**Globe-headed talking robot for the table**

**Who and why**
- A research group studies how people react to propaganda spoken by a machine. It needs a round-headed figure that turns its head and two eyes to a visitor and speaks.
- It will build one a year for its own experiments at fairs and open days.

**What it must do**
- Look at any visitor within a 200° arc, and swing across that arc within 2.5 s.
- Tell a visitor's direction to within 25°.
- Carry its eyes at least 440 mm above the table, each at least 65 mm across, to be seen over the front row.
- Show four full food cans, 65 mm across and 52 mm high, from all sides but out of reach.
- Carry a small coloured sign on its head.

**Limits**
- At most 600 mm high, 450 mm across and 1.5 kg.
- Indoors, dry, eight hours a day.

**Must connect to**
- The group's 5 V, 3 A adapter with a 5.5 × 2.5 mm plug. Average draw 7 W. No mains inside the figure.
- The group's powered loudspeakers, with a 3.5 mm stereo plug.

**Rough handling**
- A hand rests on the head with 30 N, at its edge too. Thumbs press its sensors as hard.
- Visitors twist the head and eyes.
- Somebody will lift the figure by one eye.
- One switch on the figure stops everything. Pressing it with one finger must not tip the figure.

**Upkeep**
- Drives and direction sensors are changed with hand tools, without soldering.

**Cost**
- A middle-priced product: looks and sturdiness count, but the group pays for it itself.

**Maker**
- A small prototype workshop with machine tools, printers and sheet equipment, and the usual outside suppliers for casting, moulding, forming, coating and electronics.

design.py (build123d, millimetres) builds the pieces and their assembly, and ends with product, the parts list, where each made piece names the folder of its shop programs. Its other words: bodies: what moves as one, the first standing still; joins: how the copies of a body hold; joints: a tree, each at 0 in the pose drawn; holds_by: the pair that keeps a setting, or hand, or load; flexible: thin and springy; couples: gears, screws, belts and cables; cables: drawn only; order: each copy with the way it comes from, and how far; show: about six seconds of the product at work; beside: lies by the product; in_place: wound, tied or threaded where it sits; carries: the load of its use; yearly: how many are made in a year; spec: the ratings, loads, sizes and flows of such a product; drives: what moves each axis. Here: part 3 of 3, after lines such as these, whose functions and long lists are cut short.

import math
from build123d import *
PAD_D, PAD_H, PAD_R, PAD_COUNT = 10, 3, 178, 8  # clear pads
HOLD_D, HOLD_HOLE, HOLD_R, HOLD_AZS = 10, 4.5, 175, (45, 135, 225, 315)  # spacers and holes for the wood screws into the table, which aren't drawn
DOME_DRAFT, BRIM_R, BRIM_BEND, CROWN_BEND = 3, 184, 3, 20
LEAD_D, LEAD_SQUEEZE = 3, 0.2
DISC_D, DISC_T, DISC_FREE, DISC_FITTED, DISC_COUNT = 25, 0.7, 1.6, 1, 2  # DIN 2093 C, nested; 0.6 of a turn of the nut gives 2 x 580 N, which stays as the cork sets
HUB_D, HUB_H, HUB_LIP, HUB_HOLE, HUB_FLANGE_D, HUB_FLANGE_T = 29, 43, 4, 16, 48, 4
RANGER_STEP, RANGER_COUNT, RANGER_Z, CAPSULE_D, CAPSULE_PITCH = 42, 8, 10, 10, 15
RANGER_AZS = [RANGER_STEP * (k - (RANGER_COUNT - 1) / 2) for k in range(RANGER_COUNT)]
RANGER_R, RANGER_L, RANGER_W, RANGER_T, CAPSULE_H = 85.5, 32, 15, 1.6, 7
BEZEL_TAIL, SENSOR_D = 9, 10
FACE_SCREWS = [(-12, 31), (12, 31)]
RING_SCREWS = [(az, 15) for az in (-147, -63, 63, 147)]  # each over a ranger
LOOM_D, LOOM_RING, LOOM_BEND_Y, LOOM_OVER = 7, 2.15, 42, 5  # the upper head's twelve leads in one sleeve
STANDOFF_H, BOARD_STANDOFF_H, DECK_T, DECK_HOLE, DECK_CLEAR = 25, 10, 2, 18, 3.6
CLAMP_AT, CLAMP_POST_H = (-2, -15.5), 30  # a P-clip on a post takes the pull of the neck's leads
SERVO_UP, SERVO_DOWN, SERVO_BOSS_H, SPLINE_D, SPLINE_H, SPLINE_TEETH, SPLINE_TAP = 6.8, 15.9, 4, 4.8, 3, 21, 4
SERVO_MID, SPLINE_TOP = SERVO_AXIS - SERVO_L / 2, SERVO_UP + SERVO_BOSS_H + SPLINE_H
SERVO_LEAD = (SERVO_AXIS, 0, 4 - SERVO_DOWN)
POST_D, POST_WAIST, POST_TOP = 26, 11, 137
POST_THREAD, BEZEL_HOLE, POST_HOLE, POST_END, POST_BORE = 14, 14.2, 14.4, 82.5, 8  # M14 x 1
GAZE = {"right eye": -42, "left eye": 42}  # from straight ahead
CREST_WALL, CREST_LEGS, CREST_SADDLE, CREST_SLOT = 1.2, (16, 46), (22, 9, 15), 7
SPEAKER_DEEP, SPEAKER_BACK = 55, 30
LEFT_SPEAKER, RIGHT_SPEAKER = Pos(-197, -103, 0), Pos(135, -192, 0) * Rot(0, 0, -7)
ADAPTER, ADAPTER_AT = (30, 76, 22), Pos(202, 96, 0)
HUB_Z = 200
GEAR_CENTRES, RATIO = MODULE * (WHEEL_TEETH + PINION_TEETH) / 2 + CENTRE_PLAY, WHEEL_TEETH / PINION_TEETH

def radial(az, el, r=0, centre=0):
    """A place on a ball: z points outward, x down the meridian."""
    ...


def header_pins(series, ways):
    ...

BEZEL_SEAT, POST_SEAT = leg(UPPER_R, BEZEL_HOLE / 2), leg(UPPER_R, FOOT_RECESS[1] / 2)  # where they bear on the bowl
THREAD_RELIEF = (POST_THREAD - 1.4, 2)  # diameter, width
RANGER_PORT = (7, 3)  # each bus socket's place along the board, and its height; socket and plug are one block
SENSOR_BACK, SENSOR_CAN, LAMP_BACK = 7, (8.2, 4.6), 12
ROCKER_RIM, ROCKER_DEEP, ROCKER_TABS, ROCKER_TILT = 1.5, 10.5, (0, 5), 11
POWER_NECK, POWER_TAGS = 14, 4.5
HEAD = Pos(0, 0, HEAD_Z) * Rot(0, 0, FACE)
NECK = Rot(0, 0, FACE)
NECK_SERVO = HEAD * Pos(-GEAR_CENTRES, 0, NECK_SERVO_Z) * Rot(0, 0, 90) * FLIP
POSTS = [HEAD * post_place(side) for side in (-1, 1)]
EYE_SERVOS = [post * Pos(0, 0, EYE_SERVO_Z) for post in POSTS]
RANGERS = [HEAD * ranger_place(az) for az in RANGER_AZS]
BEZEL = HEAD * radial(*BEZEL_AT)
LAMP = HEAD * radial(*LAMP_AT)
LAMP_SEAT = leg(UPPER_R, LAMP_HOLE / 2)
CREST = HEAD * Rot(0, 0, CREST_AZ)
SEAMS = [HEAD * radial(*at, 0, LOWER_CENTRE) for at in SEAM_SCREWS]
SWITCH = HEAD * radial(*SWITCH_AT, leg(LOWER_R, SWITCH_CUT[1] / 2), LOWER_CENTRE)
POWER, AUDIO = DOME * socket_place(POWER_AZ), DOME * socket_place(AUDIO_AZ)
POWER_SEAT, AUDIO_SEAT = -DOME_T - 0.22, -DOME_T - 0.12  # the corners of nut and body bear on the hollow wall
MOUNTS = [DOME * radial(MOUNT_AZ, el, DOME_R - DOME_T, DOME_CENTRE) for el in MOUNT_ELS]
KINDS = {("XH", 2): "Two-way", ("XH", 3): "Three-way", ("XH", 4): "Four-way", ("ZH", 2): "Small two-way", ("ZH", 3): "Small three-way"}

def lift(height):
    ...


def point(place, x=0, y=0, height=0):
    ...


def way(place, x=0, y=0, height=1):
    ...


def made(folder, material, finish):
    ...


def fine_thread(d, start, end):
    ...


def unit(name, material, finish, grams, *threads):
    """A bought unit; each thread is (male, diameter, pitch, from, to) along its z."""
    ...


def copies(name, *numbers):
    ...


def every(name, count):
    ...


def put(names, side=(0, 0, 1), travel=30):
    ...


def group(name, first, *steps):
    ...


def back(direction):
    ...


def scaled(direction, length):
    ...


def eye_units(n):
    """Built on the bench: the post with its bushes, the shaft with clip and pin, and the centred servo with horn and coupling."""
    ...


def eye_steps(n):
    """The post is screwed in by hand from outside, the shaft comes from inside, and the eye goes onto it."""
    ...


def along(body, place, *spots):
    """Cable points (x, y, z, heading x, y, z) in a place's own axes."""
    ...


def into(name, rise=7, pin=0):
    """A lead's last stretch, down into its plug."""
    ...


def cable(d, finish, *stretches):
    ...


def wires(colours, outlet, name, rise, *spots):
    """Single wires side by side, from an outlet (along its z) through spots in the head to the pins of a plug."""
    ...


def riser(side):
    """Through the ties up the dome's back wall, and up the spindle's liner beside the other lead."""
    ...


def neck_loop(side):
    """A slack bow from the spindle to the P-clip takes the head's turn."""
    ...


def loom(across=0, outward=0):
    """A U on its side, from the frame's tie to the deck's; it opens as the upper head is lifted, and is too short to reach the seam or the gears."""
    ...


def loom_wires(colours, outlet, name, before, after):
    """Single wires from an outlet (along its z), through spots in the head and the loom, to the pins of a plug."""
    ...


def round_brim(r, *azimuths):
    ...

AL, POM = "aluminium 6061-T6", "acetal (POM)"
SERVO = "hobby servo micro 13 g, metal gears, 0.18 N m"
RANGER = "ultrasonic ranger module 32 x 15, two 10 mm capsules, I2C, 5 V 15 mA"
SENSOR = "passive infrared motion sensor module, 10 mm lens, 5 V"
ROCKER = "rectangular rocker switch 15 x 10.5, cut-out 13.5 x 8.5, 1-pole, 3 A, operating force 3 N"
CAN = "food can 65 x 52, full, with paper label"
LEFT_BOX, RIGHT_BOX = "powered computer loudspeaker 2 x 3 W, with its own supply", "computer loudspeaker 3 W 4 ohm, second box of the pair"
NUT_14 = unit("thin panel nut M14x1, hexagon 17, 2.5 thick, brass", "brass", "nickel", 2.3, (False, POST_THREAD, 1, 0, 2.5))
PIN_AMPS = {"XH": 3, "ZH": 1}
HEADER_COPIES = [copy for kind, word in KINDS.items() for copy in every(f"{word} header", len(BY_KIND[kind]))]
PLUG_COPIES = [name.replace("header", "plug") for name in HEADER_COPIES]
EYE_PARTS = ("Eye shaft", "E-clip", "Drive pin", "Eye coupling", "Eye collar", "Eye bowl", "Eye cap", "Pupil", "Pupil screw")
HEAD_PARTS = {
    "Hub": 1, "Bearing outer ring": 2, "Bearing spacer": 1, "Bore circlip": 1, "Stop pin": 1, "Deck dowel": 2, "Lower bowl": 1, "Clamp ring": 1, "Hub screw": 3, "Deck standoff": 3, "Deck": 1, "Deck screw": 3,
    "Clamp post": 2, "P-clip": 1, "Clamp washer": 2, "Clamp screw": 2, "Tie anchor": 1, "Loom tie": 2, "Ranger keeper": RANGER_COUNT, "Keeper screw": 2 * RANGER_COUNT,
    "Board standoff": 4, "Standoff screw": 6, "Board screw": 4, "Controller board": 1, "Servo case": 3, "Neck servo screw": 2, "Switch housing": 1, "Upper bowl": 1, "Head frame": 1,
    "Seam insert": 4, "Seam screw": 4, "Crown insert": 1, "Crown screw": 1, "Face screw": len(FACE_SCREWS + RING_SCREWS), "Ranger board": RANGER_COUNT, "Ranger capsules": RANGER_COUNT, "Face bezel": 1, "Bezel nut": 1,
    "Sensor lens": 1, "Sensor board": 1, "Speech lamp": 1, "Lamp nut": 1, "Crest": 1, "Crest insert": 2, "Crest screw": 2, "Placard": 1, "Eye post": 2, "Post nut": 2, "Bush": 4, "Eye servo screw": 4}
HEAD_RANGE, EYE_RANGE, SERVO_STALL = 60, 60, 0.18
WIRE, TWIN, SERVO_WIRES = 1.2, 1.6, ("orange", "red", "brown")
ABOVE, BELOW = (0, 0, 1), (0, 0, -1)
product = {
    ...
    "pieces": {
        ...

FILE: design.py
        "Pinion": made("pinion", POM, "black plastic"),
        "Lower bowl": made("lower_bowl", "aluminium 5052-H32", "#17404c paint"),
        "Clamp ring": made("clamp_ring", "aluminium 5052-H32", "aluminium"),
        "Upper bowl": made("upper_bowl", "aluminium 5052-H32", "#a9c850 paint"),
        "Head frame": made("head_frame", "PA12", "light grey plastic"),
        "Ranger keeper": made("ranger_keeper", "PA12", "light grey plastic"),
        "Deck": made("deck", "aluminium 5052-H32", "aluminium"),
        "Controller board": made("controller_board", "FR4", "green"),
        "Face bezel": {**made("face_bezel", "brass C360", "brass"), "threads": [fine_thread(POST_THREAD, -BEZEL_TAIL, -THREAD_RELIEF[1])]},
        "Crest": made("crest", "PA12", "#97979c plastic"),
        "Placard": made("placard", "ABS", "#d9cd4a plastic"),
        "Eye post": {**made("eye_post", AL, "chrome"), "threads": [fine_thread(POST_THREAD, POST_END, POST_SEAT - THREAD_RELIEF[1])]},
        "Eye shaft": made("eye_shaft", AL, "aluminium"),
        "Eye coupling": made("eye_coupling", POM, "white plastic"),
        "Eye collar": made("eye_collar", POM, "black plastic"),
        "Eye bowl": made("eye_bowl", "resin", "#ece6de plastic"),
        "Eye cap": made("eye_cap", "resin", "#ece6de plastic"),
        "Pupil": made("pupil", POM, "#777480 plastic"),
        "Rim pad": {"bought": "FOOT 10x3", "finish": "clear"},
        "Screw spacer": unit("clear acrylic spacer ring, outside 10, bore 4.5, 3 thick", "acrylic", "clear", 0.2),
        "Spindle nut": {"bought": "ISO4035 M12x1"},
        "Bearing inner ring": {"bought": "BEARING 6901"},
        "Bearing outer ring": {"bought": "BEARING 6901"},
        "Bore circlip": {**unit("bore circlip DIN 472 24 x 1.2, groove 25.2 x 1.3", "spring steel", "blackened spring steel", 1.4), "flexible": True},
        "Shaft circlip": {**unit("shaft circlip DIN 471 12 x 1, groove 11.5 x 1.1", "spring steel", "blackened spring steel", 0.5), "flexible": True},
        "Stop pin": {"bought": "ISO2338 3x8"},
        "Key pin": {"bought": "ISO2338 3x12"},
        "Deck dowel": {"bought": "ISO2338 3x30"},
        "Drive pin": unit("hardened dowel pin 3 m6 x 20, steel, ISO 8734", "hardened steel", "steel", 1.1),
        "Disc spring": unit(f"disc spring 25 x 12.2 x 0.7 to DIN 2093 C, free height {DISC_FREE}, as fitted at {DISC_FITTED}, 580 N", "spring steel 51CrV4", "blackened spring steel", 2.05),
        "E-clip": {"bought": "DIN6799 5"},
        "Set screw": {"bought": "ISO4026 M3x5"},
        **{name: {"bought": "ISO7380 M3x12"} for name in ("Hub screw", "Clamp screw")},
        "Pupil screw": {"bought": "ISO7380 M3x30", "finish": "blackened steel"},
        **{name: {"bought": "ISO7380 M3x6", "finish": "blackened steel"} for name in ("Deck screw", "Standoff screw", "Board screw", "Seam screw", "Crown screw", "Crest screw")},
        **{name: {"bought": "ISO7045 M2x6"} for name in ("Neck servo screw", "Spline screw")},
        **{name: {"bought": "TAPPING 2x8"} for name in ("Face screw", "Eye servo screw", "Keeper screw")},
        **{name: {"bought": "INSERT M3x4"} for name in ("Seam insert", "Crown insert", "Crest insert")},
        **{name: unit(f"aluminium round spacer M3 x {length}, threaded, outside 6", "aluminium", "plain aluminium", grams, (False, 3, 0.5, 0, length))
           for name, length, grams in (("Deck standoff", STANDOFF_H, 1.5), ("Board standoff", BOARD_STANDOFF_H, 0.6), ("Clamp post", CLAMP_POST_H, 1.8))},
        "P-clip": {**unit("nylon P-clip 5 mm, 10 wide, M4, black", "pa6", "black plastic", 0.6), "flexible": True},
        "Tie anchor": unit("screw-on cable tie anchor 20 x 9.5, M3, nylon", "pa66", "natural white nylon", 0.5),
        **{name: {**unit("cable tie 2.5 x 100, nylon, 80 N", "pa66", "natural white nylon", 0.3), "flexible": True} for name in ("Loom tie", "Lead tie")},
        "Clamp washer": {"bought": "ISO7089 M3"},
        "Post nut": NUT_14,
        "Bezel nut": NUT_14,
        "Bush": unit("flanged plain bush 6 x 8 x 6, flange 12, plastic", "filled pa6 with solid lubricant", "dark grey plastic", 0.3),
        "Servo case": unit(SERVO, "pa6, glass-filled", "black plastic", 12.7),
        "Servo output": unit(SERVO, "brass", "brass", 0.7, (False, 2, 0.4, SPLINE_TOP, SPLINE_TOP - SPLINE_TAP)),
        "Servo horn": unit("single-arm horn, 21 teeth, 18 long, as packed with the micro servo", POM, "black plastic", 0.2),
        "Ranger board": unit(RANGER, "FR4", "black plastic", 2.5),
        "Ranger capsules": unit(RANGER, "aluminium", "aluminium", 0.8),
        "Sensor lens": unit(SENSOR, "HDPE", "#e4e6c8 plastic", 0.8),
        "Sensor board": unit(SENSOR, "FR4", "green plastic", 0.7),
        "Speech lamp": unit("panel LED 5 mm, 2 V 10 mA, in a black M8 holder", "pa66", "black plastic", 1.5, (True, 8, 0.75, 0, -LAMP_BACK)),
        "Lamp nut": unit("thin panel nut M8x0.75, hexagon 10, 2 thick, brass", "brass", "nickel", 0.7, (False, 8, 0.75, 0, 2)),
        "Switch housing": unit(ROCKER, "pa66", "#a8a08a plastic", 1.4),
        "Switch rocker": unit(ROCKER, "pa66", "#a8a08a plastic", 0.5),
        **{f"{word} header": unit(f"JST {series} header, {ways} pins, upright, {PIN_AMPS[series]} A", "pa66", "white plastic", 0.1 * ways) for (series, ways), word in KINDS.items()},
        **{f"{word} plug": unit(f"JST {series} crimp plug, {ways} pins, keyed, {PIN_AMPS[series]} A", "pa66", "white plastic", 0.1 * ways) for (series, ways), word in KINDS.items()},
        "Power socket": unit("DC panel socket 5.5 x 2.5 with solder tags, M12 x 1 neck, 5 A", "pa66", "black plastic", 2.6, (True, 12, 1, 0, -POWER_NECK)),
        "Power socket nut": unit("panel nut M12x1, hexagon 14, 4.3 thick, brass", "brass", "nickel", 2.1, (False, 12, 1, 0, 4.3)),
        "Power plug": unit("DC plug 5.5 x 2.5 on the adapter's lead, 3 A", "pvc", "black plastic", 4),
        "Audio socket": unit("audio jack socket 3.5 mm, stereo, panel", "pa6, glass-filled", "black plastic", 1.2, (True, 6, 0.5, 0, 4.5)),
        "Audio socket nut": unit("thin panel nut M6x0.5, hexagon 8, 1.8 thick, brass", "brass", "nickel", 0.4, (False, 6, 0.5, 0, 1.8)),
        "Audio plug": unit("stereo jack plug 3.5 mm on the loudspeakers' lead", "pvc", "light grey plastic", 3),
        "Tie mount": unit("self-adhesive cable tie mount 12.5 x 12.5, clear", "pa66", "clear", 0.4),
        "Can": unit(CAN, "tinplate", "gold", 198),
        "Can label": unit(CAN, "paper", "#262c44 paint", 2),
        "Left loudspeaker": unit(LEFT_BOX, "ABS", "#b3a68a plastic", 320),
        "Left grille": unit(LEFT_BOX, "fabric", "#1f3560 fabric", 5),
        "Right loudspeaker": unit(RIGHT_BOX, "ABS", "#b3a68a plastic", 250),
        "Right grille": unit(RIGHT_BOX, "fabric", "#1f3560 fabric", 5),
        "Power adapter": unit("desktop power supply 5 V, 3 A, 15 W, double insulated", "PC-ABS V0", "black plastic", 90),
    },
    "bodies": {
        "base": ["Dome-1"],
        "head": [*[copy for name, count in HEAD_PARTS.items() for copy in every(name, count)], *HEADER_COPIES, *PLUG_COPIES],
        "pinion": ["Pinion-1", "Servo output-1", "Servo horn-1", "Spline screw-1"],
        **{eye: [*[f"{name}-{n}" for name in EYE_PARTS], f"Servo output-{n + 1}", f"Servo horn-{n + 1}", f"Spline screw-{n + 1}"] for n, eye in enumerate(GAZE, 1)},
        "rocker": ["Switch rocker-1"],
    },
    # The bearings slide in by hand and lie between shoulders, spacers and circlips. Pinion and couplings sit on the servos' horns, under a screw.
    # Each ranger's board lies between a post of the frame and its keeper, with its capsules in the bowl's holes.
    # The set screw, both posts, and the hub, spline and pupil screws get removable thread lock, which isn't listed as a join
    "joins": [
        *[[name, "Dome-1", "glue"] for name in every("Rim pad", PAD_COUNT) + every("Screw spacer", len(HOLD_AZS)) + every("Tie mount", len(MOUNTS))],
        *[[f"Lead tie-{n}", f"Tie mount-{n}", "tie"] for n in range(1, len(MOUNTS) + 1)],
        ["Loom tie-1", "Head frame-1", "tie"], ["Loom tie-2", "Tie anchor-1", "tie"], ["Spindle liner-1", "Spindle-1", "snap"],
        *[[name, "Collar-1", "press"] for name in every("Key pin", 3)],
        *[[name, "Hub-1", "press"] for name in ["Stop pin-1", *every("Deck dowel", 2)]],
        *[[name, "Head frame-1", "press"] for name in [*every("Seam insert", 4), "Crown insert-1"]],  # knurled, melted in with a hot tip
        *[[name, "Crest-1", "press"] for name in every("Crest insert", 2)],  # knurled, melted in with a hot tip
        *[[f"Bush-{k + 1}", f"Eye post-{k // 2 + 1}", "press"] for k in range(4)],
        *[[f"Drive pin-{n}", f"Eye shaft-{n}", "press"] for n in (1, 2)],
        *[[name, "Head frame-1", "glue"] for name in every("Post nut", 2)],  # epoxy keeps them in their pockets until the posts come
        *[[name, "Controller board-1", "solder"] for name in HEADER_COPIES],
        *[[plug_copy, header_copy, "press"] for plug_copy, header_copy in zip(PLUG_COPIES, HEADER_COPIES)],  # plugged in and pulled by hand
        ["Power plug-1", "Power socket-1", "press"], ["Audio plug-1", "Audio socket-1", "press"],  # plugged in and pulled by hand
        ["Switch housing-1", "Lower bowl-1", "snap"], ["Sensor board-1", "Face bezel-1", "glue"], ["Placard-1", "Crest-1", "glue"],
    ],
    "joints": [
        {"name": "head turn", "type": "hinge", "on": "base", "moves": "head", "at": [0, 0, HUB_Z + HUB_LIP], "axis": [0, 0, 1], "range": [-HEAD_RANGE, HEAD_RANGE]},
        {"name": "neck servo", "type": "hinge", "on": "head", "moves": "pinion", "at": point(NECK_SERVO, 0, 0, SPLINE_TOP), "axis": [0, 0, 1]},
        *[{"name": f"{eye} turn", "type": "hinge", "on": "head", "moves": eye, "at": point(place, 0, 0, POST_TOP), "axis": way(place), "range": [-EYE_RANGE - gaze, EYE_RANGE - gaze]}
          for (eye, gaze), place in zip(GAZE.items(), POSTS)],
        {"name": "switch", "type": "hinge", "on": "head", "moves": "rocker", "at": point(SWITCH, 0, 0, ROCKER_RIM / 2), "axis": way(SWITCH, 0, 1, 0), "range": [0, 2 * ROCKER_TILT],
         "holds_by": ["Switch rocker-1", "Switch housing-1"]},
    ],
    "couples": [{"follows": "neck servo", "drive": "head turn", "ratio": RATIO, "between": ["Pinion-1", "Fixed wheel-1"]}],
    # Rated is a third of the servo's stall torque; speeds and ranges are the controller's limits.
    "drives": [
        {"joint": "head turn", "by": ["Servo case-1", "Servo output-1"], "rated": SERVO_STALL * RATIO / 3, "peak": SERVO_STALL * RATIO, "speed": 60},
        *[{"joint": f"{eye} turn", "by": [f"Servo case-{n}", f"Servo output-{n}"], "rated": SERVO_STALL / 3, "peak": SERVO_STALL, "speed": 120} for n, eye in enumerate(GAZE, 2)],
    ],
    # One rail: 5 V, 3 A from the adapter, through the barrel socket and the spindle to J1, the 2.5 A fuse, the rocker switch (J2) and the polarity MOSFET.
    # The adapter limits its own current; the fuse is for a wrong, stronger supply. Every lead that leaves the board with 5 V has a resettable fuse of its own size.
    # The rocker switch is the stop: it cuts servos, controller and player together. There are no brakes and no fans.
    # Neck servo J3, right eye servo J4, left eye servo J5: 5 V through 0.5 A resettable fuses, 0.4 A working and 0.8 A stalled each; pulses from D5, D4, D3; each reads its own potentiometer.
    # Each servo returns through a 0.1 ohm shunt, read on A0, A1, A2: after 0.5 s over 0.6 A the Nano stops that servo's pulses, and a held head or eye goes limp.
    # Speech lamp J6: 330 ohm, switched by a MOSFET on D6. Rangers J7: 15 mA each, on one I2C bus looped from module to module. Presence sensor J8: input D2. All three: 5 V through a 0.2 A resettable fuse.
    # The Nano's USB socket faces the neck's axis, with 35 of free room for a plug; a diode keeps USB power off the servos. The player talks on D8 to D10, so ICSP and serial pins are free.
    # Audio J9: the card player's line output, down the spindle to the jack, to the powered left loudspeaker, and from there to the right one.
    # The mains leads of the adapter and of the left loudspeaker aren't drawn
    "cables": [
        cable(LEAD_D, "#e4e8e8 rubber", along("base", POWER, (0, 0, -POWER_NECK - POWER_TAGS, 0, 0, -1), (-14, 2, -32, -1, 0.1, 0)), riser(-1), neck_loop(-1),
              along("head", HEAD, (12, -26.5, -19.6, 1, 0, -1)), into("power", 0.5)),
        cable(LEAD_D, "#e4e8e8 rubber", along("base", AUDIO, (0, 0, AUDIO_SEAT - 13.5, 0, 0, -1), (-14, -3, -30, -1, -0.2, 0)), riser(1), neck_loop(1),
              along("head", HEAD, (26, -27, -9, 1, -0.1, 0)), into("audio", 6)),
        *[cable(1.6, "red rubber", along("head", SWITCH, (tab, 0, -ROCKER_DEEP - 6, 0, 0, -1)), along("head", HEAD, (36, -42.5 + pin, -12 - tab, -1, 0, 0.2)), into("switch", 3, pin))
          for tab, (pin, _) in zip(ROCKER_TABS, header_pins("XH", 2))],
        *wires(SERVO_WIRES, NECK_SERVO * Pos(*SERVO_LEAD) * Rot(0, 90, 180), "neck", 2, (-22, 15, -31, 1, 0.6, 0.6), (-7, 19, -24, 1, 0, 0.15), (9, 11, -20, 1, -1, 0)),
        *loom_wires(SERVO_WIRES, EYE_SERVOS[0] * Pos(*SERVO_LEAD) * Rot(0, 90, 0), "right eye", [(13, -16, 43, 0.5, -1, 0), (14, -23, 37, 0, 0, -1), (14, -17, 31, 0, 1, 0)], [(9, -8, -12, 0.5, -1, -0.2)]),
        *loom_wires(SERVO_WIRES, EYE_SERVOS[1] * Pos(*SERVO_LEAD) * Rot(0, 90, 0), "left eye", [(23, 5, 41, 0.4, -1, 0), (27, -11, 37, 0, -1, -0.3), (21, -18, 34, -1, 0, -0.3)], []),
        *loom_wires(("red", "black"), LAMP * lift(LAMP_SEAT - LAMP_BACK) * Rot(0, 180, 0), "lamp", [(44, -11, 24, -1, -0.5, 0), (22, -18, 28, -1, 0.2, 0.2)], [(16, -3, -9, 1, 0, 0), (37, 19, -12, 0.6, 1, -0.2)]),
        *loom_wires(("red", "yellow", "black"), BEZEL * lift(BEZEL_SEAT - BEZEL_TAIL - SENSOR_BACK) * Rot(0, 180, 0), "sensor", [(24, -22, 31, -1, 0.3, 0)], [(14, -12, -8, 0.8, -1, 0), (27, -27, -12, 0.7, -1, -0.3)]),
        cable(2.4, "blue rubber", along("head", RANGERS[0], (0, -RANGER_PORT[0], -RANGER_T - RANGER_PORT[1], 0, 0, -1)), along("head", HEAD, (-8, -45, 19, 0.6, 0.8, 0.4)),
              loom(), along("head", HEAD, (15, -4, -13, 1, 0, 0), (25, 6, -14, 0.1, 1, 0), (29, 25, -14, 0.3, 1, 0)), into("rangers", 4)),

        cable(LOOM_D, "black rubber", loom()),  # the loom's spiral wrap
        *[cable(2.4, "blue rubber", along("head", a, (0, RANGER_PORT[0], -RANGER_T - RANGER_PORT[1], 0, 0, -1)), along("head", HEAD * Rot(0, 0, az + RANGER_STEP / 2), (69, 0, RANGER_Z + 11, 0, 1, 0)),
                along("head", b, (0, -RANGER_PORT[0], -RANGER_T - RANGER_PORT[1], 0, 0, 1))) for a, b, az in zip(RANGERS, RANGERS[1:], RANGER_AZS)],
        cable(3, "black rubber", along("base", ADAPTER_AT, (0, ADAPTER[1] / 2 + 8, ADAPTER[2] / 2, 0, 1, 0)), along("base", Location(), (160, 200, 1.6, -1, 0.5, 0), (70, 225, 4, -1, 0, 0.1)), along("base", POWER, (0, 0, 26, 0, 0, -1))),
        *[cable(TWIN, "light grey rubber", along("base", AUDIO, (0, -gap, AUDIO_SEAT + 26.5, 0, 0, 1)), along("base", Location(), (0, 210 + gap, 8, -1, 0, -0.4)), round_brim(BRIM_R + 12 + gap, 110, 140, 170),
                along("base", LEFT_SPEAKER, (-4 - gap, SPEAKER_DEEP, 10, 0, -1, 0))) for gap in (-TWIN / 2, TWIN / 2)],
        *[cable(TWIN, "light grey rubber", along("base", LEFT_SPEAKER, (6 - gap, SPEAKER_DEEP, 10, 0, 1, 0)), round_brim(BRIM_R + 3 + gap, 175, 145, 115, 85, 55, 25, -5, -35),
                along("base", RIGHT_SPEAKER, (gap, SPEAKER_DEEP, 10, 0, -1, 0))) for gap in (-TWIN / 2, TWIN / 2)],
    ],
    # All leads are made up on the bench. The power plug (8.5 across) passes socket hole, nut and spindle first, and the small audio plug follows beside its lead;
    # the liner is then slipped over both and pushed down. The lamp's small plug passes hole and nut.
    # The upper head is held a hand's breadth over the lower one while its five plugs go in and the loom's lower tie is drawn tight
    "order": [
        {"put": every("Can", 4) + every("Can label", 4)},
        group("spindle unit", "Hub-1", put(["Stop pin-1", *every("Deck dowel", 2)], ABOVE, 10), put(["Bearing inner ring-2", "Bearing outer ring-2"], BELOW, 40), put(["Bearing spacer-1", "Inner spacer-1"], BELOW, 35),
              put(["Bearing inner ring-1", "Bearing outer ring-1"], BELOW, 15), put("Bore circlip-1", BELOW, 10), put("Spindle-1", BELOW, 65), put("Fixed wheel-1", ABOVE, 30),
              put("Shaft circlip-1", ABOVE, 6), put("Set screw-1", way(NECK, -1, 0, 0), 8)),
        group("deck unit", "Deck-1", put(["Servo case-1", "Servo output-1"], ABOVE, 20), put(every("Neck servo screw", 2), ABOVE, 20), put("Servo horn-1", BELOW, 5), put("Pinion-1", BELOW, 5), put("Spline screw-1", BELOW, 15),
              put(every("Board standoff", 4) + every("Clamp post", 2), ABOVE, 20), put(every("Standoff screw", 6), BELOW, 10)),
        group("board unit", "Controller board-1", put(HEADER_COPIES, ABOVE, 10)),
        group("collar unit", "Collar-1", put("Key pin-1", ABOVE, 6), put(copies("Key pin", 2, 3), BELOW, 6)),
        *eye_units(1), *eye_units(2),
        group("frame unit", "Head frame-1", put("Crown insert-1", ABOVE, 8), *[put(f"Seam insert-{n}", way(place), 8) for n, place in enumerate(SEAMS, 1)],
              *[{"put": [f"Post nut-{n}"], "path": [scaled(way(place), -12), scaled(way(place, 0, side, 0), 20), scaled(way(place), -80)]} for n, place, side in zip((1, 2), POSTS, (-1, 1))]),
        group("crest unit", "Crest-1", *[put(f"Crest insert-{n}", back(way(CREST * radial(0, el))), 8) for n, el in enumerate(CREST_LEGS, 1)], put("Placard-1", way(CREST * radial(0, 35)), 15)),
        group("upper head", "Upper bowl-1",
              put("@frame unit", BELOW, 100), put("Crown screw-1", ABOVE, 10), *[put(f"Face screw-{n}", way(HEAD * radial(*at)), 12) for n, at in enumerate(FACE_SCREWS + RING_SCREWS, 1)],
              *[put([f"Ranger board-{n}", f"Ranger capsules-{n}"], back(way(place)), 40) for n, place in enumerate(RANGERS, 1)],
              *[put(f"Ranger keeper-{n}", back(way(place)), 20) for n, place in enumerate(RANGERS, 1)], put(every("Keeper screw", 2 * RANGER_COUNT), BELOW, 15),
              put("Face bezel-1", way(BEZEL), 15), put("Bezel nut-1", back(way(BEZEL)), 110), put(["Sensor lens-1", "Sensor board-1"], back(way(BEZEL)), 115),
              put("Speech lamp-1", way(LAMP), 16), put("Lamp nut-1", back(way(LAMP)), 120),
              put("@crest unit", way(CREST * radial(0, 30)), 20), *[put(f"Crest screw-{n}", back(way(CREST * radial(0, el))), 130) for n, el in enumerate(CREST_LEGS, 1)],
              *eye_steps(1), *eye_steps(2),
              *[step for n, place in enumerate(POSTS, 1) for step in (put(f"@eye servo {n}", back(way(place)), 100), put(copies("Eye servo screw", 2 * n - 1, 2 * n), back(way(place)), 80))],
              {"put": ["Loom tie-1"], "in_place": "tied"}),
        group("lower head", "@spindle unit", put("Lower bowl-1", BELOW, 165), put("Clamp ring-1", BELOW, 90), put(every("Deck standoff", 3), ABOVE, 85), put(every("Hub screw", 3), BELOW, 15),
              put(["Switch housing-1", "Switch rocker-1"], way(SWITCH), 20), put("@deck unit", ABOVE, 75), put(every("Deck screw", 3), ABOVE, 60)),
        group("foot", "Dome-1", put(every("Rim pad", PAD_COUNT) + every("Screw spacer", len(HOLD_AZS)), BELOW, 5), *[{"put": [f"Tie mount-{n}"], "path": [scaled(way(place), -10), [0, 0, -170]]} for n, place in enumerate(MOUNTS, 1)],
              put("Power socket-1", way(POWER), 30), put("Power socket nut-1", back(way(POWER)), 20), put("Audio socket-1", back(way(AUDIO)), 20), put("Audio socket nut-1", way(AUDIO), 20),
              put("Soft washer-1", ABOVE, 5), put("@collar unit", ABOVE, 10), put("Neck sleeve-1", ABOVE, 10), put("@lower head", ABOVE, 90),
              put("Soft washer-2", BELOW, 170), put("Backing washer-1", BELOW, 170), *[put(name, BELOW, 170) for name in every("Disc spring", DISC_COUNT)], put("Spindle nut-1", BELOW, 170), put("Spindle nut-2", BELOW, 170),
              put("Spindle liner-1", ABOVE, 125), {"put": every("Lead tie", len(MOUNTS)), "in_place": "tied"}),
        put("@foot", ABOVE, 60), put("@board unit", ABOVE, 50), put(every("Board screw", 4), ABOVE, 50), put(PLUG_COPIES, ABOVE, 45),
        put(["P-clip-1", "Tie anchor-1"], ABOVE, 25), put(every("Clamp washer", 2), ABOVE, 25), put(every("Clamp screw", 2), ABOVE, 30), {"put": ["Loom tie-2"], "in_place": "tied"},
        put("@upper head", ABOVE, 30), *[put(f"Seam screw-{n}", way(place), 12) for n, place in enumerate(SEAMS, 1)],
        put(["Left loudspeaker-1", "Left grille-1"], (-1, 0, 0), 30), put(["Right loudspeaker-1", "Right grille-1"], (0, -1, 0), 60), put("Power adapter-1", (1, 0, 0), 30),
        put("Power plug-1", way(POWER), 30), put("Audio plug-1", way(AUDIO), 30),
    ],
    "beside": [*every("Can", 4), *every("Can label", 4), "Left loudspeaker-1", "Left grille-1", "Right loudspeaker-1", "Right grille-1", "Power adapter-1"],
    "show": [
        {"move": {"switch": 2 * ROCKER_TILT}, "seconds": 0.3},
        {"move": {"right eye turn": -GAZE["right eye"] - 40, "left eye turn": -GAZE["left eye"] - 40}, "seconds": 0.8},
        {"move": {"head turn": -58, "right eye turn": -GAZE["right eye"], "left eye turn": -GAZE["left eye"]}, "seconds": 1.1},
        {"light": True, "seconds": 0.6},
        {"move": {"head turn": 45, "right eye turn": 45 - GAZE["right eye"], "left eye turn": 45 - GAZE["left eye"]}, "seconds": 2},
        {"move": {"head turn": 0, "right eye turn": 0, "left eye turn": 0}, "seconds": 1.2},
    ],
    "carries": [{"on": ["Upper bowl-1"], "newtons": 30}],  # a hand laid on the head, through seam, floor and bearings to the dome
    # Mass is an estimate, for the robot alone: cans, loudspeakers and adapter stand beside it.
    "spec": {"grams": 1250, "volts": 5, "watts": 6.6},
}
